**Kick-off: tilting tricopter VTOL survey drone**

Our dealers sell to surveyors who map farmland and quarries and have no runway. Their multicopters cover too little ground, and their hand-launched wings land too roughly for the camera. We need a fixed-wing drone that takes off and lands upright on three rotors, some of which tilt to fly it forward. We plan 150 a year.

What it must do:

- Cruise for 0.8 hours at 18 m/s on 190 W, from a 21.6 V pack that suits our dealers' chargers.
- Carry a downward mapping camera of up to 250 g. Today's weighs 150 g. Its body is 58 × 44 × 42 mm, with a lens 34 mm across and 22 mm long, and two M3 threads 50 mm apart in its back.
- Weigh less than 4 kg at take-off, the limit of class C2.
- Hover at sea level with each rotor able to give at least 1.5 times its share of the weight.
- Stand a 3 g pull-out.

Handling:

- Span no more than 2.2 m. Packed for a car, no piece longer than 1.25 m.
- One person fits the wings and changes the battery in the field without tools.
- At least 25 mm of free height under the belly, for stubble and gravel.
- The battery cut-off and the arming control lie at least 100 mm outside every rotor disc, and can be reached while the aircraft stands.
- It survives a parked car at 50 °C and the drive over a 2,500 m pass.

Works cost should stay under €2,500 without the camera, so that a dealer can list it near €6,500. At this volume we can't spread expensive tooling or many hours of handwork. Processes and suppliers are open.

The designer's answer:

**What the flight asks for**

I plan on 3.0 kg, or 29.4 N. A wing of 0.34 m² then needs a lift coefficient of 0.44 at 18 m/s (29.4 N / 0.34 m² / 198 Pa), which is comfortable. Cruise takes 190 W × 0.8 h = 152 Wh. A 194 Wh lithium-ion pack leaves 42 Wh for take-off and landing, about five minutes at an estimated 500 W.

A 3 g pull-out at 3.0 kg puts 44 N on each wing. I size for 48 N.

**Three rotors, and no room for a tail**

The front pair tilts and does the cruising. The rear rotor only lifts, so it can be large and slow. The rotor axes stand 662 mm apart lengthwise. With the centre of mass 325 mm behind the nose, the rear rotor carries 39% of the weight, 11.5 N, and each front one 9 N. On a 635 mm disc the rear share takes 44 W of ideal power. On a 336 mm disc like the front ones it would take 84 W.

That disc covers everything from 411 to 1,047 mm behind the nose, just where a tailplane would go. A tail behind it would bring the body to about 1.2 m, close to the packing limit, and hang its weight far aft. I therefore choose a swept flying wing with elevons and winglets, and park the rear blades along the boom in cruise. The price is a narrow range for the centre of mass.

The front discs lie at wing height, so they must clear the leading edge in plan. Arms splayed 27.5° forward leave 15 mm in hover, and about 10 mm with the rotors tilted 10° aft.

**Balance puts the battery behind the wing joiner**

The pack sits 319 to 467 mm behind the nose, strapped under a phenolic laminate tray. A top hatch would cut the shell under the rear blades, so the pack leaves through a belly door with two thumb screws. The camera hangs in the nose on four silicone dampers, over a 46 mm port that leaves 6 mm round the lens.

A 250 g camera puts 100 g more at 204 mm ahead of the centre of mass. A 50 g steel block in the tail, 404 mm behind it, cancels that (20.4 against 20.2 kg mm). The block, not in the model yet, comes in the box and stays off with today's camera. It measures 24 × 14 × 19 mm and hangs from a tapped boss under the rear motor's seat, on one M3 × 25 screw with a nylon patch that is reached through the tail opening. Its 24 mm lie across the seat's 24.6 mm pocket, so it can't turn against the motor's leads.

**Carrying lift across a swept wing**

A straight tube can't follow two spars swept 20.5°. One bent 6061-T6 tube, 15 mm across, joins them, and each 12 × 10 mm carbon spar slides 66 mm into it. At the joiner's mouth the spar sees 48 N × 376 mm, or 205 MPa. The joiner sees about 110 MPa, under half its yield strength. A 6 mm rear spar stops the wing from twisting, and a tab with a thumb screw locks it. The servo's lead parts at spring pins, so fitting a wing takes no separate plug.

**Smooth skins without laminating**

Moulded glass skins would be lighter, but laying up four skins and a pod for each of 150 aircraft costs hours that the price won't bear. I form ASA sheet instead: 0.35 mm on the wings and 1.2 mm on the pod, with 2° of draft. The wing skins are bonded to routed foam lattices whose webs leave cells no wider than about 30 mm.

Closed cells would fail on the mountain pass. The outside pressure drops by some 27 kPa, against 0.3 kPa of flight load. Grooves in the lower core let every cell breathe through the servo's window. Heat matters too: 840 mm of ASA grows about 2.3 mm over 30 K while carbon hardly moves. The spars are therefore bonded only at the root and slide in the core.

**A pod that locates itself**

Laser-cut 3 mm plywood frames and longerons slot together inside the two pod shells. This needs no tools of its own and holds the joiner, arms and boom in place. Small brackets, root ribs and the door are printed in ASA. The arms and the boom use the same 25 × 23 mm carbon tube. A milled 6061 block clamps both arms.

**Tilting the head, not the arm**

Turning the whole arm from inside the pod would keep the servo out of the wind. But the arm lies 27.5° off the span, so the rotor would not swing straight forward. Each arm therefore ends in a printed bracket and a milled 6061 cradle that turns about a spanwise axis, from 10° aft to 90° forward.

The thrust line crosses the tilt axis, so the servo mainly works against weight: about 0.2 kg at no more than 40 mm is 0.08 N m, against 0.35 N m rated and 0.95 N m peak. Two bearings, 16.6 mm apart at their middles, keep thrust off the servo's shaft. With 20 N acting 22.5 mm out, the outer one carries 25 N. The axle is hollow 7075, and the motor and servo leads run through it, so tilting only twists them. A pin in a groove stops the travel about 3° beyond each end.

**Motors and elevons**

The front motors give 20 N each and the rear one 32 N. Scaling torque with thrust, hover takes 0.18 N m in front (0.4 × 9/20) against 0.25 rated, and 0.36 N m behind (1.0 × 11.5/32) against 0.6.

Each elevon is 460 × 38 mm. At 18 m/s and a hinge coefficient of 0.5 it needs 0.07 N m, and its servo is rated at 0.2 N m. A tape hinge on top closes the gap.

**Power and leads**

At full thrust the motors draw 18 + 18 + 21 = 57 A. Electronics and four stalled servos add 3 A (66 W / 21.6 V), which uses up the connectors' 60 A, so the front controllers' current limit must be set below 18 A. Tilt servos and elevon servos have separate 5 A rails, since two stalled servos take 4 A. All leads run inside the pod, arms, tilting heads, boom and wings. Those to the tray have slack that lets it drop out of the belly.

**Building and servicing it**

The joiner, longerons and frames are bonded first, then the boom, then the lower shell with the nose deck. While the pod is open from above, tray, controllers and arms go in and the leads are plugged. The upper shell closes it for good. Later access is through the nose hatch, the belly door and the tail opening, with small ports in the belly for the screws of the arms and front controllers.

**Check against the brief**

- Cruise, 0.8 h at 18 m/s on 190 W: the energy suffices; the power is to be tested.
- 21.6 V pack: met, six cells of 3.6 V in series. Whether the dealers' chargers suit it isn't shown; please tell me their type and plug.
- Camera: size met. At today's 150 g I estimate the balance just at the front of its range, which weighing must confirm. At 250 g the 50 g block in the tail keeps the balance there. Without the block the extra 100 g moves it about 7 mm forward, out of its range, so a heavier camera must never fly without it.
- Under 4 kg: met at the planned 3.0 kg. Formed sheet is heavier than laminate, and I estimate up to 3.45 kg, or 3.6 kg with a 250 g camera and its ballast, which also meets it.
- Rotor reserve of 1.5: met. The front pair is the worst, at 2.2, or 1.9 at 3.6 kg.
- 3 g: to be tested. The joiner has margin, but skins and foam need a load test, and at 3.6 kg each wing would see 53 N. The spar then sees 227 MPa, to be compared with the tube maker's strength figure.
- Span: met, 2.0 m. Longest packed piece: met, 1.11 m, a wing with its spar.
- Wings and battery without tools: met, with thumb screws and straps. Battery change by one person: open. The 65 mm high pack leaves downward, so the aircraft must be lifted or turned over, and needs a stand that isn't in the model yet.
- Free height: met, 31 mm under the door's thumb screws and 38 mm under the belly.
- Cut-off and arming: distance met, about 125 mm outside the nearest disc. Both sit low on the pod's flanks under the wing roots; reaching them there clear of the blades has to be tried on a mock-up.
- Heat and mountain pass: to be tested.
- Works cost: not costed yet, and to be worked out against the €2,500 before release. Formed sheet, laser-cut plywood, printed small parts and bought tubes serve it.

Two weak spots remain. The centre of mass lies at the front of its range, so cruise needs an estimated 9° of up elevon out of 30°. If it proves to lie further forward, today's camera needs tail ballast too. And on the ground the autopilot must hold the tilt under 20°, since the front blades reach flat ground at about 37°.

design.py (build123d, millimetres) builds the pieces and their assembly, and ends with product, the parts list, where each made piece names the folder of its shop programs. Its other words: bodies: what moves as one, the first standing still; joins: how the copies of a body hold; joints: a tree, each at 0 in the pose drawn; loops: pins that close a linkage; cables: drawn only; order: each copy with the way it comes from, and how far; show: about six seconds of the product at work; yearly: how many are made in a year; spec: the ratings, loads, sizes and flows of such a product; drives: what moves each axis; tools: tool points with their payload; balances: it walks, flies, swims or balances. Part 1 of 4:

FILE: design.py
import functools
import math
from bisect import bisect
from itertools import accumulate

from build123d import *


# The airframe's own frame: x along the right wing, y forward from the nose, z up from the wing's chord plane.
# A station is a distance behind the nose.
DATUM = 110  # chord plane above the floor
BOND = 0.075  # each half shell ends this far from the parting plane
ROOT_GAP = 0.1  # the skins of pod and wing each end this far from the root
GLUE, WING_GLUE = 0.14, 0.19  # bond line between a formed skin and what lies inside it
BEAD = 0.3  # further room for thickened glue

# Wing
ROOT_X, TIP_X = 88, 928
ROOT_LE, ROOT_CHORD = 175, 213
LE_SWEEP, TE_SWEEP = 21.5, 17.6
SKIN, ELEVON_SKIN = 0.35, 0.4
FOIL = {1: (0.069, 0.23, 0.076, 0.68), -1: (0.057, 0.27, 0.085, 0.36)}  # a reflexed section; each face: height, its place, slope of the flat tail, its start, in chords
WINGLET_BEND, WINGLET_CANT = 24, 52
WINGLET_LAND = 3.2  # its trailing edge is no thinner than the foam fills
WINGLET_FRONT = [(0, 0), (8, 15), (19, 30), (53, 61), (86, 89), (99, 96), (120, 102), (145, 105.5), (175, 107.3), (211, 108)]  # set-back of its front edge, way along it
WINGLET_REAR = [(0, 0), (16, 7), (33, 18), (108, 68)]  # way along it, set-back of its rear edge
WINGLET_SLIM = 0.65  # its thickness over the wing's

# Pod and boom: station, half width, top, belly
POD = [(0, 68, 46, 72), (150, 68, 46, 72), (230, 65, 45, 72), (300, 56, 42, 71), (360, 45, 38, 69), (425, 36, 33, 66), (480, 31, 28, 61), (550, 27, 23, 40), (650, 23, 19, 23), (710, 22, 18, 18), (760, 22, 18, 18)]
NOSE, TAIL = 150, 22  # lengths over which the ends close
NOSE_FULL = (2.3, 2, 2.2)
FULL = {1: 2.3, -1: 2.8}  # 2 is an ellipse
SHELL, DRAFT = 1.2, 2
FILLET_FRONT, FILLET_HIGH, FILLET_REAR = 12, 16, 42  # how far the root fillet runs onto the pod
SEAM, SEAM_GAP = 157, 0.4
STRIP, STRIP_WIDE, STRIP_GLUE, STRIP_RUN = 0.15, 10, 0.12, (432, 738)  # it backs the seam between the shells
STUB_X, STUB_AT, STUB_LEAN, STUB_HIGH, STUB_LONG, STUB_THICK, AERIAL_BORE = -31, 173, 19, 28, 25, 8, 4

# Wing structure
SPAR_AT, SPAR_Z, SPAR_SWEEP, SPAR_D, SPAR_INNER_X, SPAR_LONG = 235, 0, 20.5, 12, 22, 885  # station at the root
REAR_SPAR_AT, REAR_SPAR_D, REAR_SPAR_X, REAR_SPAR_LONG = 299, 6, 68, 160
LEAD_IN, LIFT_X = 0.8, 436  # chamfer on all that is pushed together when a wing goes on; where a wing's lift acts
JOINER_D, JOINER_WALL, JOINER_BEND, JOINER_LEG, JOINER_BORE, JOINER_DEEP = 15, 1.5, 45, 73, 12.1, 69
CORE_WEB, CORE_RIB, CORE_TAIL, CORE_CORNER = 3, 4, 20, 4.2  # the core ends so far from the trailing edge
CORE_RIBS = (96, 215, 330, 440, 484, 570, 690, 805, 922)
INNER_WEBS, SERVO_WEBS, OUTER_WEBS = (0.035, 0.14, 0.235, 0.335, 0.425, 0.52, 0.63, 0.73, 0.84), (0.035, 0.21, 0.335), (0.035, 0.21, 0.36, 0.53, 0.71)  # in chords; so close that the skins stay smooth to 3 g
CORE_WEBS = (*[INNER_WEBS] * 3, OUTER_WEBS, SERVO_WEBS, *[OUTER_WEBS] * 3)  # from rib to rib
SADDLE_AT, SADDLE = (CORE_RIBS[1], INNER_WEBS[2]), 20  # behind this web, the rib that hands the wing's lift to the main spar widens to a saddle
NOSE_TAPE, NOSE_TAPE_GLUE = 0.1, 0.05
WING_ROOT_RIB, POD_ROOT_RIB, LOCK_BLOCK, ROOT_PAD = 6, 8, 24, (344, 6)
LOCK_AT, LOCK_X, LOCK_TAB = 270, 78, (12, 7, 18)  # the tab's width, height and length
PLUG_AT, PLUG, PLUG_PITCH, PLUG_PIN = 314, (10, 4.6, 6), 2.54, 1.2  # the pins stand out 2.2 when free
TIP_RIB, TIP_PINS, TIP_PIN_Z, TIP_PIN, TIP_PIN_HOLE = 4, (526, 596), 0.5, 12, 3.1
LEAD_GROOVE, LEAD_SHARE, LEAD_AHEAD = (4, 2.5), 0.67, (40, 55)  # ahead of the hinge: where the lead enters the bay, and the servo
CORE_VENT, CORE_VENT_SHARE = 1.5, sum(OUTER_WEBS[-2:]) / 2  # depth of the vent grooves, which are as wide as the lead's; place of the outer one, in chords

# Elevon and its drive: x along the hinge from the elevon's inner end, y forward from the hinge
ELEVON_X, ELEVON_LONG, ELEVON_CHORD, ELEVON_GAP, ELEVON_BEVEL, ELEVON_THROW = 462, 460, 38, 0.3, 28, (-30, 23)  # throw: up, down
TAPE, TAPE_WIDE = 0.12, 16
HORN_AT, HORN, HORN_THICK, SERVO_ARM = 40, 16, 2, 14
ROD_D, ROD_THREADED, CLEVIS, CLEVIS_SLOT, CLEVIS_WIDE, CLEVIS_PIN = 2, 20, 14, 7, 6, 1.6  # the clevis's lengths count from its pin
WING_SERVO, WING_SERVO_AFT, WING_SERVO_SHAFT, WING_SERVO_LUG, WING_SERVO_SWING = (26, 30, 10), 31, 38, 3, (-36, 26)  # its shaft points inboard
BAY_X, BAY_Y, BAY_COVER, BAY_FRAME, BAY_LEDGE, BAY_RIB, BAY_PITCH = (-15, 41), (23.5, 71), 0.8, 4.4, 8.5, 2.4, (48, 37)

PLY, PLAY = 3, 0.2
NOSE_FORMER, SEAM_FRAME, CENTRE_FRAME, REAR_FRAME, BOOM_RINGS = 42, SEAM - PLY / 2, 252, 470, (520, 650)  # stations of their front faces
LONGERON_X, HALVING_Z, FRONT_TABS, REAR_TABS, TAB = 25, 10, (2, 24), (-16, 2), 12
DECK_FRONT, DECK_TAB_X, HATCH_RIM, HATCH_BAR, KEEPER, TONGUE_PLAY, MAGNETS, MAGNET_AT, MAGNET_HOLE = 6, 50, 8, 36, 7, 0.4, 56, 143, 8.2
DECK_WINDOWS = [(0, 25, 52, 22), *((x, 115, 14, 36) for x in (-51, 51))]  # x, station, width, length

# Arms
ARM_Z, ARM_APEX, ARM_ANGLE, ARM_D, ARM_WALL, ARM_FROM, ARM_TO = -44, 232, 27.5, 25, 1, 9, 318  # from and to: along the arm, from where both meet
BLOCK_LONG, BLOCK_HALF, BLOCK_TOP, BLOCK_FLAT, BLOCK_BEND, BLOCK_WINDOW = 46, 14.5, 17.5, 6, 20, 20
BLOCK_SCREWS, CROSS_BOLT, PINCH, LUG_FROM, LUG_OUT, LUG_Z, SLIT, SLIT_SAW = (15, 39), 24, (37, 18), 28, 22.5, (-5, 7), 1.5, (34, 31.5, 40)
SHELF_Z, SHELF_HALF, SHELF_TAB_X, BLOCK_TAIL = ARM_Z + BLOCK_TOP, 48, 12, 26

# Tilt unit: x outward from the cradle's inner face, y forward and z up from the tilt axis
TILT_X, TILT_AT, TILT_RANGE, TILT_GAP = 292, 67, (-10, 90), 0.8
BRACKET_WIDE, BRACKET_EDGES = 19, (5, 9)
BRACKET = [(0, 0, 24), (-18, 0, 17), (-28, -21, 11)]  # circles that its side view wraps: hub, arm socket, lobe
LOBE_SHRINK = (6, 10, 6)  # toward both faces the lobe's circle moves forward and up, and shrinks
COLLAR_AT, COLLAR_D, COLLAR_PIN, ARM_BUSH = 297, 30, 304, (21, 6)
AXLE_BORE, AXLE_PLAY, AXLE_FILLET, AXLE_FLANGE, AXLE_FLANGE_D, AXLE_SCREWS, AXLE_END, AXLE_SHOULDER = 8.5, 0.01, 0.5, 3, 30, 11, 20.6, (9.6, 0.4)
AXLE_WINDOW, WINDOW_ANGLE = (5.3, 14.6), 135  # half of the hollow axle is open here; the angle of its middle, from forward through up
WIRE_WAY, WIRE_AHEAD, DRIVER_WAY, STOP_RADIUS, OVERTRAVEL = 10, 5.5, 7, 18, 2
CRADLE_LONG, CRADLE_Y, CRADLE_Z, CRADLE_CORNER, CRADLE_EDGE = 56, (-28, 22), (-12, -5, 12), 13, 5  # z: underside of the cover, joint, top
CRADLE_WALL, CRADLE_FLOOR, CRADLE_RADIUS, CRADLE_RECESS, CRADLE_BOSSES = 1.6, 9, 3.2, 44, (10.6, 9)
BEARING_WALLS, TILT_BEARINGS, BEARING_WIDE = ((0, 4.8), (17.4, 20.4)), ((12, 18), (8, 14)), 4  # 6701 and MF148
BEARING_LIP, BEARING_FLANGE, BEARING_LEAD = 16.5, (15.6, 0.8), 0.4  # both go in from the inner face, the first up to a lip, the second up to its flange
BEARING_SEATS = [outside - 0.01 for _, outside in TILT_BEARINGS]  # a transition fit, as thin rings need
COVER_SCREWS, COVER_THREAD, COVER_WALL = ((14.5, -23), (42, 16)), 6, 1.2
TILT_SERVO_X, TILT_SERVO_Y, TILT_SERVO_THICK, SERVO_PLAY = (21, 48), (-21, 9), 13, 0.3
TILT_LUG_X, TILT_LUG, TILT_LUG_HOLE = 31, (8, 5.2, 2), 2.8  # its two lugs: width, reach and thickness; from the case to the screw
SPLINE_TEETH, SPLINE_D, SPLINE_LONG, SPLINE_COLLAR = 25, 5, 3, 7  # 25T servo spline

# Feet
BUFFER, BUFFER_STUD, LEG_Y = (15, 15), 10, -8  # rubber buffer: across, high
SKID, SKID_CORNER, SKID_HOLLOW = (14, 16), 4, 7.5

# Rotors. Blade rows: radius, leading edge, trailing edge, height of the leading edge, pitch angle, thickness
MOTOR_X, MOTOR_Z, MOTOR_D, MOTOR_HIGH, MOTOR_SCREWS = 22.5, 11, 42, 29, 25  # four M3 on a 25 circle
LEAD_SLOT, LEAD_ANGLE, LEAD_RADIUS = 8, 230, 15.5  # a motor's leads leave through a slot in its base; where that lies on a cradle
FRONT_HUB, FRONT_PARKED = (18, 8), {-1: -1, 1: 1}
FRONT_BLADE = [(6, 6.4, -6.4, 4.8, 6, 5), (28, 10.5, -9.5, 8.5, 22, 3.6), (48, 14.5, -13.5, 11, 24, 3), (68, 18.5, -15, 11, 19, 2.8), (88, 19.5, -16.5, 10, 14.5, 2.6), (108, 18, -17, 9, 12, 2.3), (128, 14.5, -16, 8, 10, 2), (148, 8.5, -14, 7, 8.5, 1.5), (168, 1, -9, 6, 7.5, 0.9)]
REAR_AT, REAR_MOTOR_Z, REAR_MOTOR_D, REAR_MOTOR_HIGH, REAR_HUB, REAR_PILOT, REAR_SCREWS = 729, 20, 67, 24, (23, 8), 10, 20
REAR_BLADE = [(14, 11, -11, 4, 0, 6), (34, 11, -14, 6, 8, 5), (60, 10.5, -26, 8, 18, 4.5), (86, 10, -36, 8.5, 17, 4.2), (112, 9.5, -42.5, 8.5, 15, 4), (138, 9.5, -43, 8.5, 13, 3.8), (164, 9, -40, 8.5, 11, 3.5), (190, 8.5, -37, 8.5, 9.5, 3.2), (216, 8, -33, 8.5, 8.5, 2.8),
              (242, 7.5, -28, 8.5, 7.5, 2.4), (268, 7, -22, 8.5, 7, 2), (293, 7, -15, 8.5, 6.5, 1.5), (317.5, 6.5, -3.5, 8.5, 6, 0.9)]
BOOM_FROM, BOOM_TO, SPIGOT, SPIGOT_D, SPIGOT_BORE, SPIGOT_FROM, BOOM_PIN, BOOM_LEAD, BOOM_PORT = REAR_FRAME, 710, 30, 22.9, 19, 8, 693, 493, 10
SEAT_HALF, SEAT_Y, SEAT_LOW, SEAT_CORNER, SEAT_RADIUS, SEAT_DECK, SEAT_WALL, SEAT_LEAD = 14, (-14, REAR_AT - BOOM_TO), -12.5, 5, 4.2, 4, 1.7, 12
BALLAST_BOSS = (7, 3)  # across, high; with a 250 g camera a steel block of 24 x 14 x 19 hangs from it on an M3x25

# Battery bay
BATTERY, BATTERY_AT, TRAY_Z, TRAY, TRAY_HALF, BATTERY_PAD = (44, 148, 65), 319, 15, 3, 23.6, (8, 130, 1)
STRAPS, STRAP, STRAP_WIDE, TRAY_WINDOW = (338, 448), 1.2, 16, (308, 24, 28)  # the window: station, width, length
TRAY_SCREW_X, TRAY_MIDDLE, TRAY_BLOCK, TRAY_REACH, TRAY_TENON = (16.5, 12), 368, (8, 5.5), 7.5, (7, 4)  # x in front and behind; reach: from the frame to the screw
DOOR, DOOR_HALF, DOOR_CORNER, DOOR_GAP, DOOR_BLOCK = (257, 468), 24.5, 6, 0.4, (12, 10, 8)
BOARD, BOARD_CORNER, BOARD_AT, BOARD_THICK, BOARD_HOLES, SPACER, SOCKET_AT = (46, 86), 2, 320, 1.6, ((-18.5, 300), (18.5, 300), (-18.5, 358), (18.5, 358)), 5, 282
XT60_PITCH, XT60_PIN, XT30_PITCH, XT30_PIN, XT30_LONG, XT30_PLUG = 7.2, 4.5, 5, 1.9, 14, 5  # from the pins to the mouth, and the plug beyond it
SKID_AT = BOOM_RINGS[0] + PLY + SKID[1] / 2
PACK_Z, PACK_SOCKET = -40, 8  # the pack's own socket stands so far out of its front face
KEY_AT, KEY_X, KEY_PORT, KEY_FLANGE, KEY_LEDGE = 282, -34, 19, (26, 2), 1.6  # x: the back of the main key's socket
POWER_PLUGS = {"left": (-14, 273), "right": (14, 273), "rear": (6, 367), "sense": (-3, 310), "tilts": (12, 310), "elevons": (-16, 310)}  # mouths of the power board's sockets: x, station

# Nose bay
CAMERA_AT, CAMERA, CAMERA_SCREWS, LENS, CAMERA_PORT = 121, (58, 44, 42), 25, (34, 22), 46
DAMPERS, DAMPER, PLATE, STACK = (76, 44), 8, (88, 56), 30.5  # boards on M3 at 30.5 square
RANGER_AT, RANGER, RANGER_SCREWS, PITOT_Z, PITOT_D = 72, (35, 21, 13), 14, -30, 4
PITOT_OUT, PITOT_LONG, PITOT_BORE, PITOT_BARB, BARB_D = 4, 55, 1.5, 5, 2.4  # how far it stands out of the nose; its barb's length; the barbs take 3 x 2 hose
STATIC_AT, STATIC_Z, STATIC_D, BARBS = 125, -18, 3, 9
SWITCH_AT, SWITCH_Z, SWITCH_D, SWITCH_GRIP, SWITCH_SEAT, SWITCH_FLANGE = 290, -34, 7, 3.5, 12, 18
RADIO_X, RADIO_AT, DECK_SLOT, GNSS_AT = 31, 73, (14, 89), 58  # the compass lies far from magnets and motor currents
FRONT_ESC, FRONT_ESC_X, FRONT_ESC_AT, REAR_ESC, REAR_ESC_AT, ESC_SCREWS = (21, 42, 9), 12, 184, (24, 50, 10), 411, 30
ESC_THREAD, BULLET, BULLET_AT, BULLET_PITCH = 5.5, (3.5, 6, 4.6, 8), 176, 6  # a bullet plug's pin and sleeve, across and long
INLET_X, INLET_AT, OUTLET_X, OUTLET_AT, VENT = 28, 84, 11, 488, (8, 24)

# Holes
M3_CLEAR, M3_SINK, M3_INSERT, M25_CLEAR, M25_CORE, M25_INSERT, M4_INSERT, ACCESS = 3.4, 6.8, 4, 2.9, 2.05, 3.5, 5, 8
ARM_PORT, PHASE_PORT = 25.5, 9


def tan(angle):
    return math.tan(math.radians(angle))


def sin(angle):
    return math.sin(math.radians(angle))


def cos(angle):
    return math.cos(math.radians(angle))


def between(rows, at):
    """The row at that place, on curves that pass through the given rows and never overshoot them."""
    steps = [b[0] - a[0] for a, b in zip(rows, rows[1:])]
    rates = [[(v - u) / h for u, v in zip(a, b)] for a, b, h in zip(rows, rows[1:], steps)]
    slopes = [rates[0], *([2 * p * q / (p + q) if p * q > 0 else 0 for p, q in zip(a, b)] for a, b in zip(rates, rates[1:])), rates[-1]]
    k = min(max(bisect([r[0] for r in rows], at) - 1, 0), len(steps) - 1)
    t, h = (at - rows[k][0]) / steps[k], steps[k]
    return [(1 + 2 * t) * (1 - t) ** 2 * a + t * (1 - t) ** 2 * h * p + t * t * (3 - 2 * t) * b + t * t * (t - 1) * h * q for a, b, p, q in zip(rows[k], rows[k + 1], slopes[k], slopes[k + 1])][1:]


def evenly(points, count):
    """So many points at even steps along a fine polyline."""
    run = [0, *accumulate((b - a).length for a, b in zip(points, points[1:]))]
    spots = [(bisect(run, s := run[-1] * k / (count - 1)) - 1, s) for k in range(1, count - 1)]
    return [points[0], *(points[i] + (points[i + 1] - points[i]) * ((s - run[i]) / (run[i + 1] - run[i])) for i, s in spots), points[-1]]


def curve(points):
    return Edge.make_spline(points, parameters=list(range(len(points))))


def skirted(edges, level):
    """An open outline, closed by a skirt down to that level."""
    a, b = edges[0] @ 0, edges[-1] @ 1
    corners = [b, Vector(b.X, b.Y, level), Vector(a.X, a.Y, level), a]
    return Wire([*edges, *(Edge.make_line(p, q) for p, q in zip(corners, corners[1:]))])


def slab(x=(-1100, 1100), stations=(-300, 1200), z=(-150, 150)):
    """All that lies between these planes."""
    return Solid.make_box(abs(x[1] - x[0]), stations[1] - stations[0], abs(z[1] - z[0]), Plane((min(x), -stations[1], min(z))))


# ---------------------------------------------------------------- outer shape of the wing
def leading(x):
    return ROOT_LE + (x - ROOT_X) * tan(LE_SWEEP)


def chord(x):
    return ROOT_CHORD - (x - ROOT_X) * (tan(LE_SWEEP) - tan(TE_SWEEP))


def foil(share, side):
    """Height of the upper (1) or lower (-1) face at that share of the chord, in chords."""
    high, crest, slope, flat = FOIL[side]
    if share >= flat:
        return slope * (1 - share)
    if share <= crest:
        return high * (1.5 * math.sqrt(share / crest) - 0.5 * (share / crest) ** 1.5)
    t = (share - crest) / (flat - crest)
    return (1 + 2 * t) * (1 - t) ** 2 * high + t * t * (3 - 2 * t) * slope * (1 - flat) - t * t * (t - 1) * (flat - crest) * slope


def foil_point(length, share, side, wall=0.0):
    """Distance behind the leading edge and height of a point that lies by wall under that face."""
    along, rise = 1e-4, foil(share + 1e-4, side) - foil(share, side)
    run = math.hypot(along, rise)
    return length * share + wall * rise / run, side * (length * foil(share, side) - (wall * along / run if share else 0))


def wing_half(x0, x1, side, wall=0.0):
    """The upper or lower half of the right wing, or the room in it; it reaches a little past the parting plane."""
    wires, (_, _, slope, flat) = [], FOIL[side]
    for x in (x0, x1):
        points = [Vector(x, -leading(x) - s, z) for s, z in (foil_point(chord(x), flat * (k / 14) ** 2, side, wall) for k in range(15))]
        start = points[0] + Vector(0, 0.02, -side * 0.6)
        end = points[-1] + Vector(0, -1, -side * slope) * ((abs(points[-1].Z) + 0.6) / slope)
        nose = Edge.make_spline([start, *points], parameters=[-0.6 / abs(foil_point(chord(x0), flat / 196, side)[1]), *range(15)])
        wires.append(skirted([nose, Edge.make_line(points[-1], end)], -side * (3 + wall)))
    return Solid.make_loft(wires, ruled=True)


# ---------------------------------------------------------------- outer shape of the pod
def pod_size(station, side, wall=0.0):
    """Half width and height of the pod's upper (1) or lower (-1) half at that station, by wall inside its skin."""
    row, ahead = between(POD, station), between(POD, station + 1)
    sizes = []
    for k in (0, 1 if side > 0 else 2):
        front = max(1 - (max(NOSE - station, 0) / (NOSE - wall)) ** NOSE_FULL[k], 0) ** (1 / NOSE_FULL[k])
        rear = math.sqrt(max(1 - (max(station - POD[-1][0] + TAIL, 0) / (TAIL - wall)) ** 2, 0))
        sizes.append((row[k] - wall * math.hypot(1, ahead[k] - row[k])) * front * rear)
    return sizes


def pod_point(half, high, side, turn):
    """A point of a half section, from turn 0 at its right rim to 180 at its left."""
    rise = abs(sin(turn)) ** (2 / FULL[side]) if 0 < turn < 180 else 0
    return (half - tan(DRAFT) * high * rise) * math.copysign(abs(cos(turn)) ** (2 / FULL[side]), cos(turn)), side * high * rise


def pod_flank(station, z, wall=0.0):
    """How far out the pod's side lies at that station and height."""
    side = 1 if z >= 0 else -1
    half, high = pod_size(station, side, wall)
    return (half - tan(DRAFT) * abs(z)) * max(1 - (abs(z) / high) ** FULL[side], 0) ** (1 / FULL[side])


def pod_height(station, x, side, wall=0.0):
    """How high the pod's top, or how low its belly, lies at that station and distance from the centre."""
    low, high = 0, pod_size(station, side, wall)[1]
    for _ in range(24):
        middle = (low + high) / 2
        low, high = (middle, high) if pod_flank(station, side * middle, wall) > abs(x) else (low, middle)
    return side * low


def pod_section(station, side, wall, count=17):
    half, high = pod_size(station, side, wall)
    return evenly([Vector(x, -station, z) for x, z in (pod_point(half, high, side, k * 0.75) for k in range(241))], count)


@functools.cache
def pod_half(side, wall=0.0):
    """The bare pod and boom above or below the parting plane, or the room in them."""
    first, last = wall + 0.15, POD[-1][0] - wall - 0.3
    fine = [first + (last - first) * (1 - cos(k * 0.25)) / 2 for k in range(721)]
    outline = [Vector(s, 1.6 * pod_size(s, 1, wall)[0]) for s in fine]
    wires = []
    for spot in evenly(outline, 66):
        points = pod_section(spot.X, side, wall)
        past = 0.12 * pod_size(spot.X, side, wall)[1] * (1 + wall / 4)
        step = (points[1] - points[0]).length
        ends = [p + Vector(math.copysign(past * tan(DRAFT), p.X), 0, -side * past) for p in (points[0], points[-1])]
        way = [Vector(-tan(DRAFT), 0, side) * step, Vector(-tan(DRAFT), 0, -side) * step]
        top = Edge.make_spline([ends[0], *points, ends[1]], way, parameters=[-0.7, *range(17), 16.7], scale=False)
        wires.append(Wire([top, Edge.make_line(ends[1], ends[0])]))
    return Solid.make_loft(wires)


def fillet_point(share, way, side):
    """The root fillet: it leaves the wing's root section (way 0) along the wing and runs into the pod's side (way 1)."""
    on_wing = lambda x: Vector(x, -leading(x) - share * chord(x), side * chord(x) * foil(share, side))
    corner = on_wing(60)
    for _ in range(4):
        corner = on_wing(pod_flank(-corner.Y, corner.Z))
    station = -corner.Y - FILLET_FRONT * (1 - share) ** 3 + FILLET_REAR * share ** 3
    z = corner.Z + side * FILLET_HIGH * math.sqrt(max(4 * share * (1 - share), 0)) ** 0.8
    on_pod = Vector(pod_flank(station, z) - 0.8, -station, z)
    return on_wing(ROOT_X + 2) * (1 - way) ** 2 + corner * (2 * way * (1 - way)) + on_pod * way ** 2


def fillet_grid(side, wall):
    """Points of the fillet, or of the room in it, section by section from the wing to the pod."""
    shares = [(1 - cos(k * 7.5)) / 2 * 0.7 + 0.3 * (k / 24) ** 2 for k in range(25)]
    grid = [[fillet_point(f, k / 8, side) for f in shares] for k in range(9)]
    rows = []
    for k, row in enumerate(grid):
        points = []
        for i, p in enumerate(row):
            along = row[min(i + 1, 24)] - row[max(i - 1, 0)] if i else Vector(0, 0, side)
            across = grid[min(k + 1, 8)][i] - grid[max(k - 1, 0)][i]
            inward = along.cross(across).normalized() * side
            points.append(p + inward * wall if k else Vector(p.X, p.Y + inward.Y * wall, p.Z + inward.Z * wall))
        tail = points[-1] - points[-2]
        rows.append([points[0] + Vector(0, 0.05, -side * 0.6 * abs(points[1].Z)), *points, points[-1] + tail * max(1, (side * points[-1].Z + 0.6) / abs(tail.Z))])
    return rows


@functools.cache
def fillet_half(side, wall=0.0):
    rows = fillet_grid(side, wall)
    wires = [skirted([curve(row)], -side * (14 + wall)) for row in rows]
    buried = skirted([curve([Vector(10 - wall, p.Y, p.Z) for p in rows[-1]])], -side * (14 + wall))
    return Solid(Shell([Face(wires[0]), *Shell.make_loft(wires).faces(), *Shell.make_loft([wires[-1], buried], ruled=True).faces(), Face(buried)])).fix()


@functools.cache
def centre_half(side, wall=0.0):
    """Pod and boom with both root fillets."""
    right = fillet_half(side, wall)
    return pod_half(side, wall).fuse(right, right.mirror(Plane.YZ))


@functools.cache
def centre_shell(side):
    outside = centre_half(side) & slab(x=(ROOT_GAP - ROOT_X, ROOT_X - ROOT_GAP), z=(side * BOND, side * 100))
    return outside.cut(centre_half(side, SHELL))


# ---------------------------------------------------------------- places
UP, DOWN, FORWARD, AFT, RIGHT = Vector(0, 0, 1), Vector(0, 0, -1), Vector(0, 1, 0), Vector(0, -1, 0), Vector(1, 0, 0)
SIDES = (-1, 1)
CORNERS = [(a, b) for a in SIDES for b in SIDES]
ON_BASE = (Align.CENTER, Align.CENTER, Align.MIN)
MOTOR_HOLES = [(a * MOTOR_SCREWS / 2 * cos(45), b * MOTOR_SCREWS / 2 * sin(45)) for a, b in CORNERS]
CRADLE_HOLES = [(MOTOR_X + MOTOR_SCREWS / 2 * cos(LEAD_ANGLE + a), MOTOR_SCREWS / 2 * sin(LEAD_ANGLE + a)) for a in (45, 135, 225, 315)]
PHASE_HOLE = (MOTOR_X + LEAD_RADIUS * cos(LEAD_ANGLE), LEAD_RADIUS * sin(LEAD_ANGLE))
TILT_LUGS = [(TILT_LUG_X, y + end * TILT_LUG_HOLE) for y, end in zip(TILT_SERVO_Y, SIDES)]
AXLE_ANGLES = (-115, 0, 115)  # from its window; the uneven pitch clocks the axle
AXLE_HOLES, BRACKET_HOLES = ([(AXLE_SCREWS * cos(start + a), AXLE_SCREWS * sin(start + a)) for a in AXLE_ANGLES] for start in (0, WINDOW_ANGLE))
TRAY_BLOCKS = [(side * x, s, Vector(side * toward.X, toward.Y)) for x, s, toward in (
    (TRAY_SCREW_X[0], CENTRE_FRAME + PLY + TRAY_REACH, FORWARD), (LONGERON_X - TRAY_REACH, TRAY_MIDDLE, RIGHT), (TRAY_SCREW_X[1], REAR_FRAME - TRAY_REACH, AFT)) for side in SIDES]
TRAY_SCREWS, TENON_Z = [(x, s) for x, s, _ in TRAY_BLOCKS], TRAY_Z + TRAY + TRAY_TENON[1] / 2
FRONT_ESC_HOLES, REAR_ESC_HOLES = [(side * FRONT_ESC_X, FRONT_ESC_AT + end * ESC_SCREWS / 2) for side, end in CORNERS], [(0, REAR_ESC_AT + end * ESC_SCREWS / 2) for end in SIDES]
XT30_SOCKETS = [(x, s + ahead * XT30_LONG, ahead) for (x, s), ahead in ((POWER_PLUGS["left"], 1), (POWER_PLUGS["right"], 1), (POWER_PLUGS["rear"], -1))]  # between the pins; 1 faces forward
DOOR_SCREWS = (CENTRE_FRAME + PLY + DOOR_BLOCK[1] / 2 + 1, REAR_FRAME - DOOR_BLOCK[1] / 2 - 1)
TOP_ANGLE, UNDER_ANGLE = (math.degrees(math.atan(FOIL[side][2] / cos(TE_SWEEP))) for side in (1, -1))
HINGE_Z, UNDER_Z = ELEVON_CHORD * tan(TOP_ANGLE), -ELEVON_CHORD * tan(UNDER_ANGLE)


def spot(x, station, z):
    return Vector(x, -station, z)


def hand(point, side):
    """A point or direction of the right side, on that side."""
    return Vector(side * Vector(point).X, Vector(point).Y, Vector(point).Z)


def facing(point, axis, across=None):
    """A place whose z runs along that axis."""
    return Location(Plane(Vector(point), x_dir=across, z_dir=axis))


def rod(start, way, diameter, length):
    return Solid.make_cylinder(diameter / 2, length, Plane(Vector(start), z_dir=way))


def box(x, y, z):
    return Solid.make_box(abs(x[1] - x[0]), abs(y[1] - y[0]), abs(z[1] - z[0]), Plane((min(x), min(y), min(z))))


SPAR_WAY, ARM_WAY, ARM_ACROSS = Vector(cos(SPAR_SWEEP), -sin(SPAR_SWEEP)), Vector(cos(ARM_ANGLE), sin(ARM_ANGLE)), Vector(-sin(ARM_ANGLE), cos(ARM_ANGLE))
HINGE_WAY, HINGE_ACROSS = Vector(cos(TE_SWEEP), -sin(TE_SWEEP)), Vector(sin(TE_SWEEP), cos(TE_SWEEP))
TILT_ORIGIN = spot(TILT_X, TILT_AT, ARM_Z)


def on_spar(root_station, x):
    """A point of a line that runs beside the main spar and crosses the root at that station."""
    return spot(x, root_station + (x - ROOT_X) * tan(SPAR_SWEEP), SPAR_Z)


def on_arm(along, ahead=0.0, up=0.0):
    return spot(0, ARM_APEX, ARM_Z + up) + ARM_WAY * along + ARM_ACROSS * ahead


def hinge_station(x):
    return leading(x) + chord(x) - ELEVON_CHORD / cos(TE_SWEEP)


def on_hinge(along, ahead=0.0, z=0.0):
    return spot(ELEVON_X, hinge_station(ELEVON_X), z) + HINGE_WAY * along + HINGE_ACROSS * ahead


def bay_plane(side):
    """The wing's flat underside at the horn: x along the hinge, y forward."""
    ahead = hand(HINGE_ACROSS * cos(UNDER_ANGLE) + DOWN * sin(UNDER_ANGLE), side)
    along = hand(HINGE_WAY, side) * side
    return Plane(hand(on_hinge(HORN_AT, 0, UNDER_Z), side), x_dir=along, z_dir=along.cross(ahead))


def in_bay(side, outward, ahead, up):
    return bay_plane(side).from_local_coords((side * outward, ahead, up))


def belly(station, wall=0.0):
    """A place on the belly's centre line, with z pointing out of the pod."""
    a, b = (spot(0, s, -pod_size(s, -1, wall)[1]) for s in (station - 1, station + 1))
    return Plane((a + b) / 2, x_dir=RIGHT, z_dir=RIGHT.cross(b - a))


def flank(station, z):
    """A place on the pod's right side, with z pointing out of the pod."""
    on_skin = lambda ds, dz: spot(pod_flank(station + ds, z + dz), station + ds, z + dz)
    along = on_skin(-1, 0) - on_skin(1, 0)
    return Plane(on_skin(0, 0), x_dir=along, z_dir=along.cross(on_skin(0, 1) - on_skin(0, -1)))


SWITCH_PLANE, STATIC_PLANE = flank(SWITCH_AT, SWITCH_Z), flank(STATIC_AT, STATIC_Z)
STUB_PLANE = Plane(spot(STUB_X, STUB_AT, pod_height(STUB_AT, STUB_X, 1)), x_dir=(cos(STUB_LEAN), 0, sin(STUB_LEAN)), z_dir=(-sin(STUB_LEAN), 0, cos(STUB_LEAN)))
BAY_SEAT = SKIN + WING_GLUE  # the face of the servo frame, above the wing's underside
SERVO_AXIS_Z = BAY_SEAT + WING_SERVO[2] / 2
ROD_LONG = (in_bay(1, 0, WING_SERVO_SHAFT, SERVO_AXIS_Z - SERVO_ARM) - on_hinge(HORN_AT, 0, HINGE_Z - HORN)).length

# Openings as (x, station, width, length, corner radius)
LOWER_OPENINGS = [
    (0, sum(DOOR) / 2, 2 * DOOR_HALF, DOOR[1] - DOOR[0], DOOR_CORNER),
    (0, RANGER_AT, 30, 16, 5),
    (0, REAR_AT - sum(SEAT_Y) / 2, 26, 30, 5),  # reaches the rear motor's screws and plugs, and lets the air out
    (0, SKID_AT, SKID[0] + PLAY, SKID[1] + PLAY, SKID_CORNER + PLAY / 2),
    *((side * INLET_X, INLET_AT, *VENT, 3.5) for side in SIDES),
    *((side * OUTLET_X, OUTLET_AT, *VENT, 3.5) for side in SIDES)]
# Round openings as (x, station, diameter)
LOWER_PORTS = [(0, CAMERA_AT, CAMERA_PORT), *((x, s, ACCESS) for x, s in FRONT_ESC_HOLES), *((side * p.X, -p.Y, ACCESS) for p in (on_arm(CROSS_BOLT), on_arm(*PINCH)) for side in SIDES),
               *((side * LOCK_X, -on_spar(LOCK_AT, LOCK_X).Y, 13) for side in SIDES)]
# Holes drilled in the lower shell's sides, as (place, diameter)
FLANK_HOLES = [(SWITCH_PLANE, SWITCH_SEAT + 2 * PLAY), (STATIC_PLANE, STATIC_D + PLAY)]
SEAT_OPENING = (0, REAR_AT - sum(SEAT_Y) / 2, 2 * SEAT_HALF + 1.2, SEAT_Y[1] - SEAT_Y[0] + 1.2, 1.6)


def mirrored(part):
    with BuildPart() as left:
        add(part)
        mirror(about=Plane.YZ, mode=Mode.REPLACE)
    return left.part


# ---------------------------------------------------------------- pod
def make_upper_shell():
    with BuildPart() as shell:
        add(centre_shell(1))
        split(bisect_by=Plane.XZ.offset(SEAM + SEAM_GAP / 2))
        x, station, wide, long, corner = SEAT_OPENING
        with BuildSketch():
            with Locations((x, -station)):
                RectangleRounded(wide, long, corner)
        extrude(amount=50, mode=Mode.SUBTRACT)
        add(rod(STUB_PLANE.offset(-4).origin, STUB_PLANE.z_dir, AERIAL_BORE, 8), mode=Mode.SUBTRACT)
    return shell.part


def make_lower_shell():
    with BuildPart() as shell:
        add(centre_shell(-1))
        with BuildSketch():  # openings in the belly
            for x, station, wide, long, corner in LOWER_OPENINGS:
                with Locations((x, -station)):
                    RectangleRounded(wide, long, corner)
            for x, station, diameter in LOWER_PORTS:
                with Locations((x, -station)):
                    Circle(diameter / 2)
        extrude(amount=-90, mode=Mode.SUBTRACT)
        add([rod(hand(on_arm(35), side), hand(ARM_WAY, side), ARM_PORT, 60) for side in SIDES], mode=Mode.SUBTRACT)
        add([rod(spot(0, 0, PITOT_Z), AFT, PITOT_D + PLAY, 30), rod(spot(KEY_X, KEY_AT, PACK_Z), -RIGHT, KEY_PORT, 30)], mode=Mode.SUBTRACT)
        add([rod(place.offset(-4).origin, place.z_dir, diameter, 8) for place, diameter in FLANK_HOLES], mode=Mode.SUBTRACT)
    return shell.part


def make_nose_hatch():
    with BuildPart() as hatch:
        add(pod_half(1) & slab(stations=(-10, SEAM - SEAM_GAP / 2), z=(BOND, 100)))
        add(pod_half(1, SHELL), mode=Mode.SUBTRACT)
    return hatch.part


def make_battery_door():
    with BuildPart() as door:
        with BuildSketch(Plane.XY.offset(-30)):
            with Locations((0, -sum(DOOR) / 2)):
                RectangleRounded(2 * (DOOR_HALF - DOOR_GAP), DOOR[1] - DOOR[0] - 2 * DOOR_GAP, DOOR_CORNER - DOOR_GAP)
        extrude(amount=-60)
        add(pod_half(-1), mode=Mode.INTERSECT)
        add(pod_half(-1, SHELL), mode=Mode.SUBTRACT)
        with BuildSketch(Plane.YZ):  # blunts its long edges where the belly is steep
            with BuildLine():
                rim = Spline([(-s, pod_height(s, DOOR_HALF - DOOR_GAP, -1) + 1.6) for s in range(DOOR[0] - 2, DOOR[1] + 10, 11)])
                Polyline(rim @ 1, ((rim @ 1).X, 0), ((rim @ 0).X, 0), rim @ 0)
            make_face()
        extrude(amount=DOOR_HALF, both=True, mode=Mode.SUBTRACT)
        add([rod(belly(s).offset(-4).origin, belly(s).z_dir, M3_CLEAR, 8) for s in DOOR_SCREWS], mode=Mode.SUBTRACT)
    return door.part


def make_aerial_stub():
    with BuildPart() as stub:
        for high, long, thick in ((-1.5, STUB_LONG + 1, STUB_THICK + 1), (STUB_HIGH / 2, STUB_LONG, STUB_THICK), (STUB_HIGH, STUB_LONG, STUB_THICK - 1)):
            with BuildSketch(Plane.XY.offset(high)):
                Ellipse(thick / 2, long / 2)
        loft()
        add(pod_half(1).moved(Location(STUB_PLANE.offset(-0.05)).inverse()), mode=Mode.SUBTRACT)
        Cylinder(AERIAL_BORE / 2, 2 * (STUB_HIGH - 2), mode=Mode.SUBTRACT)  # for the telemetry whip
    return stub.part


def make_skid():
    """It passes through the belly, lies against the front boom ring and bears under the boom tube."""
    foot = spot(0, SKID_AT, BUFFER[1] - DATUM)
    with BuildPart() as skid:
        with BuildSketch(Plane(foot)):
            RectangleRounded(*SKID, SKID_CORNER)
        extrude(amount=-foot.Z)
        add(rod(spot(0, BOOM_FROM, 0), AFT, ARM_D + PLAY, 100), mode=Mode.SUBTRACT)
        add(slab(z=(-ARM_D / 2 + 1.5, 10)), mode=Mode.SUBTRACT)
        add(rod(foot, UP, M4_INSERT, BUFFER_STUD + 1), mode=Mode.SUBTRACT)
        with BuildSketch(Plane(foot).offset(BUFFER_STUD + 5)):  # on its corner, so that it prints lying
            Rectangle(SKID_HOLLOW, SKID_HOLLOW, rotation=45)
        extrude(amount=-foot.Z, mode=Mode.SUBTRACT)
    return skid.part


def make_key_holder():
    """It is bonded inside the left flank and carries the main key's socket."""
    back, room = spot(KEY_X + KEY_LEDGE, KEY_AT, PACK_Z), pod_half(-1, SHELL)
    with BuildPart() as holder:
        add(rod(back, -RIGHT, KEY_FLANGE[0], 30))
        add(room.moved(Pos(KEY_FLANGE[1], 0, 0)), mode=Mode.SUBTRACT)
        with BuildSketch(Plane(back, x_dir=FORWARD, z_dir=-RIGHT)):
            RectangleRounded(20, 12.5, 2)
        extrude(amount=30)
        add(room.moved(Pos(GLUE, 0, 0)), mode=Mode.INTERSECT)
        for deep, size in ((0, (13, 6)), (KEY_LEDGE, (15.8, 8.4))):
            with BuildSketch(Plane(back, x_dir=FORWARD, z_dir=-RIGHT).offset(deep)):
                Rectangle(*size)
            extrude(amount=30, mode=Mode.SUBTRACT)
    return holder.part


def make_switch_seat():
    """It is bonded inside the right flank and gives the arming switch and its nut two flat faces."""
    with BuildPart() as seat:
        add(rod((0, 0, -SWITCH_GRIP), UP, SWITCH_FLANGE, SWITCH_GRIP))
        add(pod_half(-1, SHELL).moved(Location(SWITCH_PLANE.offset(GLUE)).inverse()), mode=Mode.INTERSECT)
        add(rod((0, 0, -SWITCH_GRIP), UP, SWITCH_SEAT, SWITCH_GRIP))
        Cylinder((SWITCH_D + PLAY) / 2, 3 * SWITCH_GRIP, mode=Mode.SUBTRACT)
    return seat.part


def make_seam_strip():
    """The right one; it laps both shells."""
    first, last = STRIP_RUN
    sections = []
    for station in (first + (last - first) * k / 18 for k in range(19)):
        faces = [[spot(pod_flank(station, z, SHELL + STRIP_GLUE) - inset, station, z) for z in (STRIP_WIDE * k / 4 for k in range(-2, 3))] for inset in (0, STRIP)]
        sections.append(Wire([curve(faces[0]), Edge.make_line(faces[0][-1], faces[1][-1]), curve(faces[1][::-1]), Edge.make_line(faces[1][0], faces[0][0])]))
    return Solid.make_loft(sections)


# ---------------------------------------------------------------- frames
def frame_outline(station):
    """What fits inside the pod over a frame's thickness. It bears on its four shoulders; between them a bead of glue fills the gap."""
    halves = []
    for side in SIDES:
        half, high = map(min, pod_size(station, side, SHELL + GLUE), pod_size(station + PLY, side, SHELL + GLUE))
        beads = ((k * 0.75, BEAD * cos(k * 1.5) ** (4 if station in (NOSE_FORMER, REAR_FRAME, *BOOM_RINGS) else 2)) for k in range(241))
        halves.append(curve(evenly([Vector(*pod_point(half - bead, high - bead, side, turn)) for turn, bead in beads], 25)))
    return Face(Wire(halves))


def nose_outline(z, inset=0.0):
    """What fits inside the nose at that height, back to the seam frame. It bears at its tip; along its sides a bead of glue fills the gap."""
    wall, last = SHELL + GLUE + inset, SEAM_FRAME
    stations = [wall + (last - wall) * (k / 200) ** 2 for k in range(1, 201)]
    flank = [Vector(pod_flank(s, z, wall) - between([(0, 0), (30, 0), (90, BEAD), (SEAM, BEAD)], s)[0], -s) for s in stations if pod_size(s, 1 if z > 0 else -1, wall)[1] > 1.5 * abs(z)]
    points = evenly([*(hand(p, -1) for p in flank[::-1]), *flank], 41)
    return Face(Wire([curve(points), Edge.make_line(points[-1], points[0])])) & slab(stations=(DECK_FRONT, SEAM))


def make_nose_former():
    with BuildPart() as former:
        with BuildSketch():
            add(frame_outline(NOSE_FORMER))
            split(bisect_by=Plane.XZ.offset(PLY))
            with Locations((0, KEEPER)):  # it stands through the deck and keeps the hatch's front tongue down
                Rectangle(2 * TAB, KEEPER + 2 * PLY, align=(Align.CENTER, Align.MAX))
            with Locations((0, PLY / 2)):
                Rectangle(TAB + 2 * TONGUE_PLAY, PLY + 2 * TONGUE_PLAY, mode=Mode.SUBTRACT)
            with Locations((0, PITOT_Z)):
                Circle((PITOT_D + PLAY) / 2, mode=Mode.SUBTRACT)
            with Locations((-22, -20), (22, -20)):
                Circle(10, mode=Mode.SUBTRACT)
        extrude(amount=PLY)
    return former.part


def make_seam_frame():
    with BuildPart() as frame:
        with BuildSketch():
            add(frame_outline(SEAM_FRAME))
            with Locations((0, 10)):
                RectangleRounded(40, 52, 8, mode=Mode.SUBTRACT)
            with Locations((0, -14)):  # the front controllers go in and out here
                RectangleRounded(2 * FRONT_ESC_X + FRONT_ESC[0] + 2, FRONT_ESC[2] + 3, 1.5, mode=Mode.SUBTRACT)
            with Locations((0, -48)):
                RectangleRounded(66, 26, 12, mode=Mode.SUBTRACT)
            with Locations(*((side * x, z) for side in SIDES for x, z in ((42, 17), (46, -20)))):
                Circle(9, mode=Mode.SUBTRACT)
            with Locations(*((side * (LONGERON_X + PLY / 2), z) for side in SIDES for z in FRONT_TABS)):
                Rectangle(PLY + PLAY, TAB + PLAY, mode=Mode.SUBTRACT)
            with Locations(*((side * SHELF_TAB_X, SHELF_Z + PLY / 2) for side in SIDES)):
                Rectangle(TAB + PLAY, PLY + PLAY, mode=Mode.SUBTRACT)
            with Locations(*((side * DECK_TAB_X, -PLY - PLAY / 2) for side in SIDES)):  # for the nose deck's tabs and the hatch's rear tongues
                Rectangle(TAB + 2 * TONGUE_PLAY, 2 * PLY + PLAY / 2 + TONGUE_PLAY, align=(Align.CENTER, Align.MIN), mode=Mode.SUBTRACT)
        extrude(amount=PLY)
    return frame.part


def door_block_z(k):
    """Height of the tenon of the front (0) or rear (1) door block."""
    return round(belly(DOOR_SCREWS[k]).origin.Z + 8)


def make_centre_frame():
    with BuildPart() as frame:
        with BuildSketch():
            add(frame_outline(CENTRE_FRAME))
            with Locations(*((side * (LONGERON_X + PLY / 2), HALVING_Z) for side in SIDES)):
                Rectangle(PLY + PLAY, 100, align=(Align.CENTER, Align.MAX), mode=Mode.SUBTRACT)
            with Locations((0, 30)):
                RectangleRounded(42, 11, 2, mode=Mode.SUBTRACT)
            with Locations((0, -3)):
                RectangleRounded(34, 28, 8, mode=Mode.SUBTRACT)
            with Locations((0, ARM_Z + sum(LUG_Z) / 2)):  # for the arm block's tail
                Rectangle(BLOCK_TAIL + 2 * PLAY, LUG_Z[1] - LUG_Z[0] + PLAY, mode=Mode.SUBTRACT)
            with Locations(*((side * 43, -8) for side in SIDES)):
                SlotOverall(48, 16, rotation=90, mode=Mode.SUBTRACT)
            with Locations(*((side * SHELF_TAB_X, SHELF_Z + PLY / 2) for side in SIDES)):
                Rectangle(TAB + PLAY, PLY + PLAY, mode=Mode.SUBTRACT)
            with Locations(*((side * TRAY_SCREW_X[0], TENON_Z) for side in SIDES)):
                Rectangle(TRAY_TENON[0] + PLAY, TRAY_TENON[1] + PLAY, mode=Mode.SUBTRACT)
            with Locations((0, door_block_z(0))):
                Rectangle(5 + PLAY, PLY + PLAY, mode=Mode.SUBTRACT)
        extrude(amount=PLY)
    return frame.part


def make_rear_frame():
    with BuildPart() as frame:
        with BuildSketch():
            add(frame_outline(REAR_FRAME))
            Circle((ARM_D + PLAY) / 2, mode=Mode.SUBTRACT)
            with Locations((0, 21.5)):
                SlotOverall(12, 7, mode=Mode.SUBTRACT)
            with Locations((0, -33)):
                RectangleRounded(32, 28, 9, mode=Mode.SUBTRACT)
            with Locations(*((side * (LONGERON_X - PLAY / 2 + PLY), z) for side in SIDES for z in REAR_TABS)):
                Rectangle(2 * PLY, TAB + PLAY, mode=Mode.SUBTRACT)
            with Locations(*((side * TRAY_SCREW_X[1], TENON_Z) for side in SIDES)):
                Rectangle(TRAY_TENON[0] + PLAY, TRAY_TENON[1] + PLAY, mode=Mode.SUBTRACT)
            with Locations((0, door_block_z(1))):
                Rectangle(5 + PLAY, PLY + PLAY, mode=Mode.SUBTRACT)
        extrude(amount=PLY)
    return frame.part


def make_boom_ring(k):
    with BuildPart() as ring:
        with BuildSketch():
            add(frame_outline(BOOM_RINGS[k]))
            Circle((ARM_D + PLAY) / 2, mode=Mode.SUBTRACT)
            with Locations(*((side * (20, 17)[k], (-10, 0)[k]) for side in SIDES)):  # for the cooling air
                SlotOverall((20, 9)[k], (7, 4.6)[k], rotation=90, mode=Mode.SUBTRACT)
        extrude(amount=PLY)
    return ring.part

def make_longeron():
    """It lies in its sheet as seen from the right: x is minus the station, y the height."""
    front, step, rear = SEAM_FRAME + PLY, CENTRE_FRAME + PLY, REAR_FRAME
    edge = lambda a, b, side: [(-s, pod_height(s, LONGERON_X + PLY, side, SHELL + GLUE)) for s in (a + (b - a) * k / 12 for k in range(13))]
    top, keel = edge(front, rear, 1), edge(rear, step, -1)
    with BuildPart() as longeron:
        with BuildSketch():
            with BuildLine():
                Spline(top)
                Line(top[-1], keel[0])
                Spline(keel)
                Polyline(keel[-1], (-step, SHELF_Z + PLY), (-front, SHELF_Z + PLY), top[0])
            make_face()
            with Locations(*((-SEAM, z) for z in FRONT_TABS), *((-rear - PLY / 2, z) for z in REAR_TABS)):
                Rectangle(PLY, TAB)
            with Locations((-CENTRE_FRAME - PLY / 2, HALVING_Z)):
                Rectangle(PLY + PLAY, 60, align=(Align.CENTER, Align.MIN), mode=Mode.SUBTRACT)
            with Locations((on_spar(SPAR_AT, LONGERON_X + PLY / 2).Y, SPAR_Z)):
                SlotOverall((JOINER_D + 2 * PLAY) / cos(SPAR_SWEEP) + PLY * tan(SPAR_SWEEP), JOINER_D + PLAY, mode=Mode.SUBTRACT)
            with Locations((-TRAY_MIDDLE, TENON_Z)):
                Rectangle(TRAY_TENON[0] + PLAY, TRAY_TENON[1] + PLAY, mode=Mode.SUBTRACT)
            for station, z, long, high in ((181, 9, 28, 44), (236, 12, 14, 34), (292, -15, 44, 72), (341, -16, 36, 64), (400, -16, 44, 54), (445, -12, 26, 32)):
                with Locations((-station, z)):
                    RectangleRounded(long, high, min(long / 2 - 1, 14), mode=Mode.SUBTRACT)
        extrude(amount=PLY)
    return longeron.part


def make_arm_shelf():
    front, rear = SEAM_FRAME + PLY, CENTRE_FRAME
    with BuildPart() as shelf:
        with BuildSketch():
            Polygon((-SHELF_HALF, -rear), (SHELF_HALF, -rear), (SHELF_HALF, -200), (LONGERON_X + 2 * PLY, -front), (-LONGERON_X - 2 * PLY, -front), (-SHELF_HALF, -200), align=None)
            with Locations(*((side * SHELF_TAB_X, -s) for side in SIDES for s in (SEAM, rear + PLY / 2))):
                Rectangle(TAB, PLY)
            with Locations((0, -ARM_APEX)):
                Circle(BLOCK_WINDOW / 2, mode=Mode.SUBTRACT)
            with Locations(*(hand((on_arm(u).X, on_arm(u).Y), side) for u in (*BLOCK_SCREWS, CROSS_BOLT) for side in SIDES), *((x, -s) for x, s in FRONT_ESC_HOLES)):
                Circle(M3_CLEAR / 2, mode=Mode.SUBTRACT)
        extrude(amount=PLY)
    return shelf.part


def make_nose_deck():
    with BuildPart() as deck:
        with BuildSketch():
            add(nose_outline(-PLY))
            with Locations(*((side * DECK_TAB_X, -SEAM) for side in SIDES)):
                Rectangle(TAB, PLY)
            with Locations((0, -CAMERA_AT)):
                RectangleRounded(CAMERA[0] + 6, CAMERA[1] + 6, 4, mode=Mode.SUBTRACT)
                with GridLocations(*DAMPERS, 2, 2):
                    Circle(M3_CLEAR / 2, mode=Mode.SUBTRACT)
            with Locations(*((side * RANGER_SCREWS, -RANGER_AT) for side in SIDES)):
                Circle(M3_CLEAR / 2, mode=Mode.SUBTRACT)
            with Locations(*((side * MAGNETS, -MAGNET_AT) for side in SIDES)):
                Circle(MAGNET_HOLE / 2, mode=Mode.SUBTRACT)
            with Locations((0, -NOSE_FORMER - PLY / 2)):
                Rectangle(2 * TAB + PLAY, PLY + PLAY, mode=Mode.SUBTRACT)
            with Locations(*((side * DECK_SLOT[0], -DECK_SLOT[1]) for side in SIDES)):
                SlotOverall(16, 7, mode=Mode.SUBTRACT)
            for x, station, wide, long in DECK_WINDOWS:
                with Locations((x, -station)):
                    RectangleRounded(wide, long, 6, mode=Mode.SUBTRACT)
        extrude(amount=PLY)
    return deck.part


def make_hatch_frame():
    with BuildPart() as frame:
        with BuildSketch():
            add(nose_outline(PLY))
            add(nose_outline(PLY, HATCH_RIM) & slab(stations=(HATCH_BAR, SEAM)), mode=Mode.SUBTRACT)
            with Locations(*((side * (MAGNETS - 2), -SEAM_FRAME) for side in SIDES)):
                Rectangle(TAB + 4, SEAM_FRAME - MAGNET_AT + HATCH_RIM, align=(Align.CENTER, Align.MIN))
            with Locations(*((side * DECK_TAB_X, -SEAM_FRAME - PLY) for side in SIDES), (0, -NOSE_FORMER - PLY)):  # three tongues hold it down; the magnets only keep it slid home
                Rectangle(TAB, 4 * PLY, align=(Align.CENTER, Align.MIN))
            with Locations(*((side * MAGNETS, -MAGNET_AT) for side in SIDES)):
                Circle(MAGNET_HOLE / 2, mode=Mode.SUBTRACT)
        extrude(amount=PLY)
    return frame.part


def make_tray_block():
    """Its origin is the mouth of its insert; its tenon points to +y."""
    wide, high = TRAY_BLOCK
    with BuildPart() as block:
        add(box((-wide / 2, wide / 2), (-wide / 2, TRAY_REACH), (0, high)))
        add(box((-TRAY_TENON[0] / 2, TRAY_TENON[0] / 2), (TRAY_REACH, TRAY_REACH + PLY), (0, TRAY_TENON[1])))
        Cylinder(M3_INSERT / 2, 3 * high, mode=Mode.SUBTRACT)
    return block.part


def make_door_block(k):
    wide, long, high = DOOR_BLOCK
    seat, face, way = belly(DOOR_SCREWS[k], SHELL), (CENTRE_FRAME + PLY, REAR_FRAME)[k], (1, -1)[k]
    with BuildPart() as block:
        add(box((-wide / 2, wide / 2), (-face, -face - way * long), (-90, door_block_z(k) + PLY / 2)))
        add(box((-2.5, 2.5), (-face, -face + way * PLY), (door_block_z(k) - PLY / 2, door_block_z(k) + PLY / 2)))
        add(pod_half(-1, SHELL).moved(Pos(0, 0, BOND)), mode=Mode.INTERSECT)
        add(box((-wide, wide), (-face, -DOOR[k] - way * DOOR_GAP), (-90, belly(face, SHELL).origin.Z + 1.2)), mode=Mode.SUBTRACT)  # clears the shell
        add(rod(seat.offset(1).origin, -seat.z_dir, M3_INSERT, 2 * high), mode=Mode.SUBTRACT)
    return block.part


def make_battery_tray():
    """With the power board and the rear controller on it, it drops out through the battery door."""
    clear = DOOR_HALF - TRAY_HALF
    with BuildPart() as tray:
        with BuildSketch():
            with Locations((0, -sum(DOOR) / 2)):
                RectangleRounded(2 * TRAY_HALF, DOOR[1] - DOOR[0] - 2 * clear, DOOR_CORNER - clear)
            with Locations((0, -CENTRE_FRAME - PLY), (0, -REAR_FRAME)):  # these pass the door blocks
                RectangleRounded(DOOR_BLOCK[0] + 2 * clear, 2 * (DOOR_BLOCK[1] + 1.5), 2.5, mode=Mode.SUBTRACT)
            with Locations(*((side * (BATTERY[0] / 2 + 5), -s) for side in SIDES for s in STRAPS)):
                RectangleRounded(10, STRAP_WIDE + 6, 2.5, mode=Mode.SUBTRACT)
            with Locations((0, -SOCKET_AT)):
                RectangleRounded(21, 13, 2.5, mode=Mode.SUBTRACT)
            with Locations((0, -TRAY_WINDOW[0])):  # lets the cooling air reach the power board
                RectangleRounded(*TRAY_WINDOW[1:], 5, mode=Mode.SUBTRACT)
            with Locations(*((side * TRAY_HALF, -REAR_ESC_AT + 5) for side in SIDES)):  # and the rear controller
                RectangleRounded(2 * TRAY_HALF - REAR_ESC[0] - 4, REAR_ESC[1], 5, mode=Mode.SUBTRACT)
        extrude(amount=TRAY)
        with Locations(*(facing((x, -s, 0), DOWN) for x, s in (*BOARD_HOLES, *TRAY_SCREWS, *REAR_ESC_HOLES))):
            CounterSinkHole(M3_CLEAR / 2, M3_SINK / 2, counter_sink_angle=90)
    return tray.part


def make_camera_plate():
    with BuildPart() as plate:
        with BuildSketch():
            RectangleRounded(*PLATE, 6)
            with GridLocations(*DAMPERS, 2, 2):
                Circle(M3_CLEAR / 2, mode=Mode.SUBTRACT)
            with Locations((-CAMERA_SCREWS, 0), (CAMERA_SCREWS, 0)):
                Circle(M3_CLEAR / 2, mode=Mode.SUBTRACT)
            with Locations((-36, 0), (36, 0)):
                RectangleRounded(9, 26, 4, mode=Mode.SUBTRACT)
            RectangleRounded(20, 20, 5, mode=Mode.SUBTRACT)
        extrude(amount=TRAY)
        with Locations(*(facing((a * STACK / 2, b * STACK / 2, 0), DOWN) for a, b in CORNERS)):
            CounterSinkHole(M3_CLEAR / 2, M3_SINK / 2, counter_sink_angle=90)
    return plate.part


def make_power_board():
    with BuildPart() as board:
        with BuildSketch():
            RectangleRounded(*BOARD, BOARD_CORNER)
            with Locations(*((x, BOARD_AT - s) for x, s in BOARD_HOLES)):
                Circle(1.6, mode=Mode.SUBTRACT)
            with Locations(*((side * XT60_PITCH / 2, BOARD_AT - SOCKET_AT) for side in SIDES)):
                Circle(XT60_PIN / 2, mode=Mode.SUBTRACT)
            with Locations(*((x + side * XT30_PITCH / 2, BOARD_AT - s) for x, s, _ in XT30_SOCKETS for side in SIDES)):
                Circle(XT30_PIN / 2, mode=Mode.SUBTRACT)
        extrude(amount=BOARD_THICK)
    return board.part


def make_wing_joiner():
    """One bent tube; each main spar slides into one of its reamed legs. Its origin is where the legs' axes meet."""
    tangent = JOINER_BEND * tan(SPAR_SWEEP)
    with BuildPart() as joiner:
        with BuildLine():
            Line(hand(SPAR_WAY, -1) * (tangent + JOINER_LEG), hand(SPAR_WAY, -1) * tangent)
            RadiusArc(hand(SPAR_WAY, -1) * tangent, SPAR_WAY * tangent, JOINER_BEND)
            Line(SPAR_WAY * tangent, SPAR_WAY * (tangent + JOINER_LEG))
        with BuildSketch(Plane(SPAR_WAY * (tangent + JOINER_LEG), z_dir=SPAR_WAY)):
            Circle(JOINER_D / 2)
            Circle(JOINER_D / 2 - JOINER_WALL, mode=Mode.SUBTRACT)
        sweep()
        add([rod(hand(SPAR_WAY, side) * (tangent + JOINER_LEG), -hand(SPAR_WAY, side), JOINER_BORE, JOINER_DEEP) for side in SIDES], mode=Mode.SUBTRACT)
        add([Solid.make_cone(JOINER_BORE / 2 + LEAD_IN, JOINER_BORE / 2 - 1, LEAD_IN + 1, Plane(hand(SPAR_WAY, side) * (tangent + JOINER_LEG), z_dir=-hand(SPAR_WAY, side))) for side in SIDES], mode=Mode.SUBTRACT)
    return joiner.part


def on_block(along, ahead=0.0, up=0.0):
    """A point of the arm block, whose origin is where the arms' axes meet."""
    return on_arm(along, ahead, up) - on_arm(0)


def block_axis():
    with BuildLine() as axis:
        FilletPolyline(hand(on_block(BLOCK_LONG), -1), (0, 0), on_block(BLOCK_LONG), radius=BLOCK_BEND)
    return axis.wire()


def block_lugs():
    """The lugs of both clamps and the tail, from above. The tail reaches into the centre frame and takes the arms' pitching moment."""
    half, end = BLOCK_TAIL / 2, ARM_APEX - CENTRE_FRAME - PLY
    with BuildSketch() as lugs:
        with BuildLine():
            FilletPolyline(on_block(16, -BLOCK_HALF), (half, half * tan(ARM_ANGLE) - BLOCK_HALF / cos(ARM_ANGLE)), (half, end + 1), radius=5.5)
            Polyline((half, end + 1), (half - 1, end), (0, end), (0, -BLOCK_FLAT), on_block(16, -BLOCK_FLAT), on_block(16, -BLOCK_HALF))
        make_face()
        with BuildLine():
            FilletPolyline(*(on_block(*p) for p in ((LUG_FROM - 6, BLOCK_HALF), (LUG_FROM, BLOCK_HALF), (LUG_FROM + 4, LUG_OUT), (BLOCK_LONG - 1, LUG_OUT))), radius=5.5)
            Polyline(*(on_block(*p) for p in ((BLOCK_LONG - 1, LUG_OUT), (BLOCK_LONG, LUG_OUT - 1), (BLOCK_LONG, BLOCK_FLAT), (LUG_FROM - 6, BLOCK_FLAT), (LUG_FROM - 6, BLOCK_HALF))))
        make_face()
        mirror(about=Plane.YZ)
    return lugs.sketch
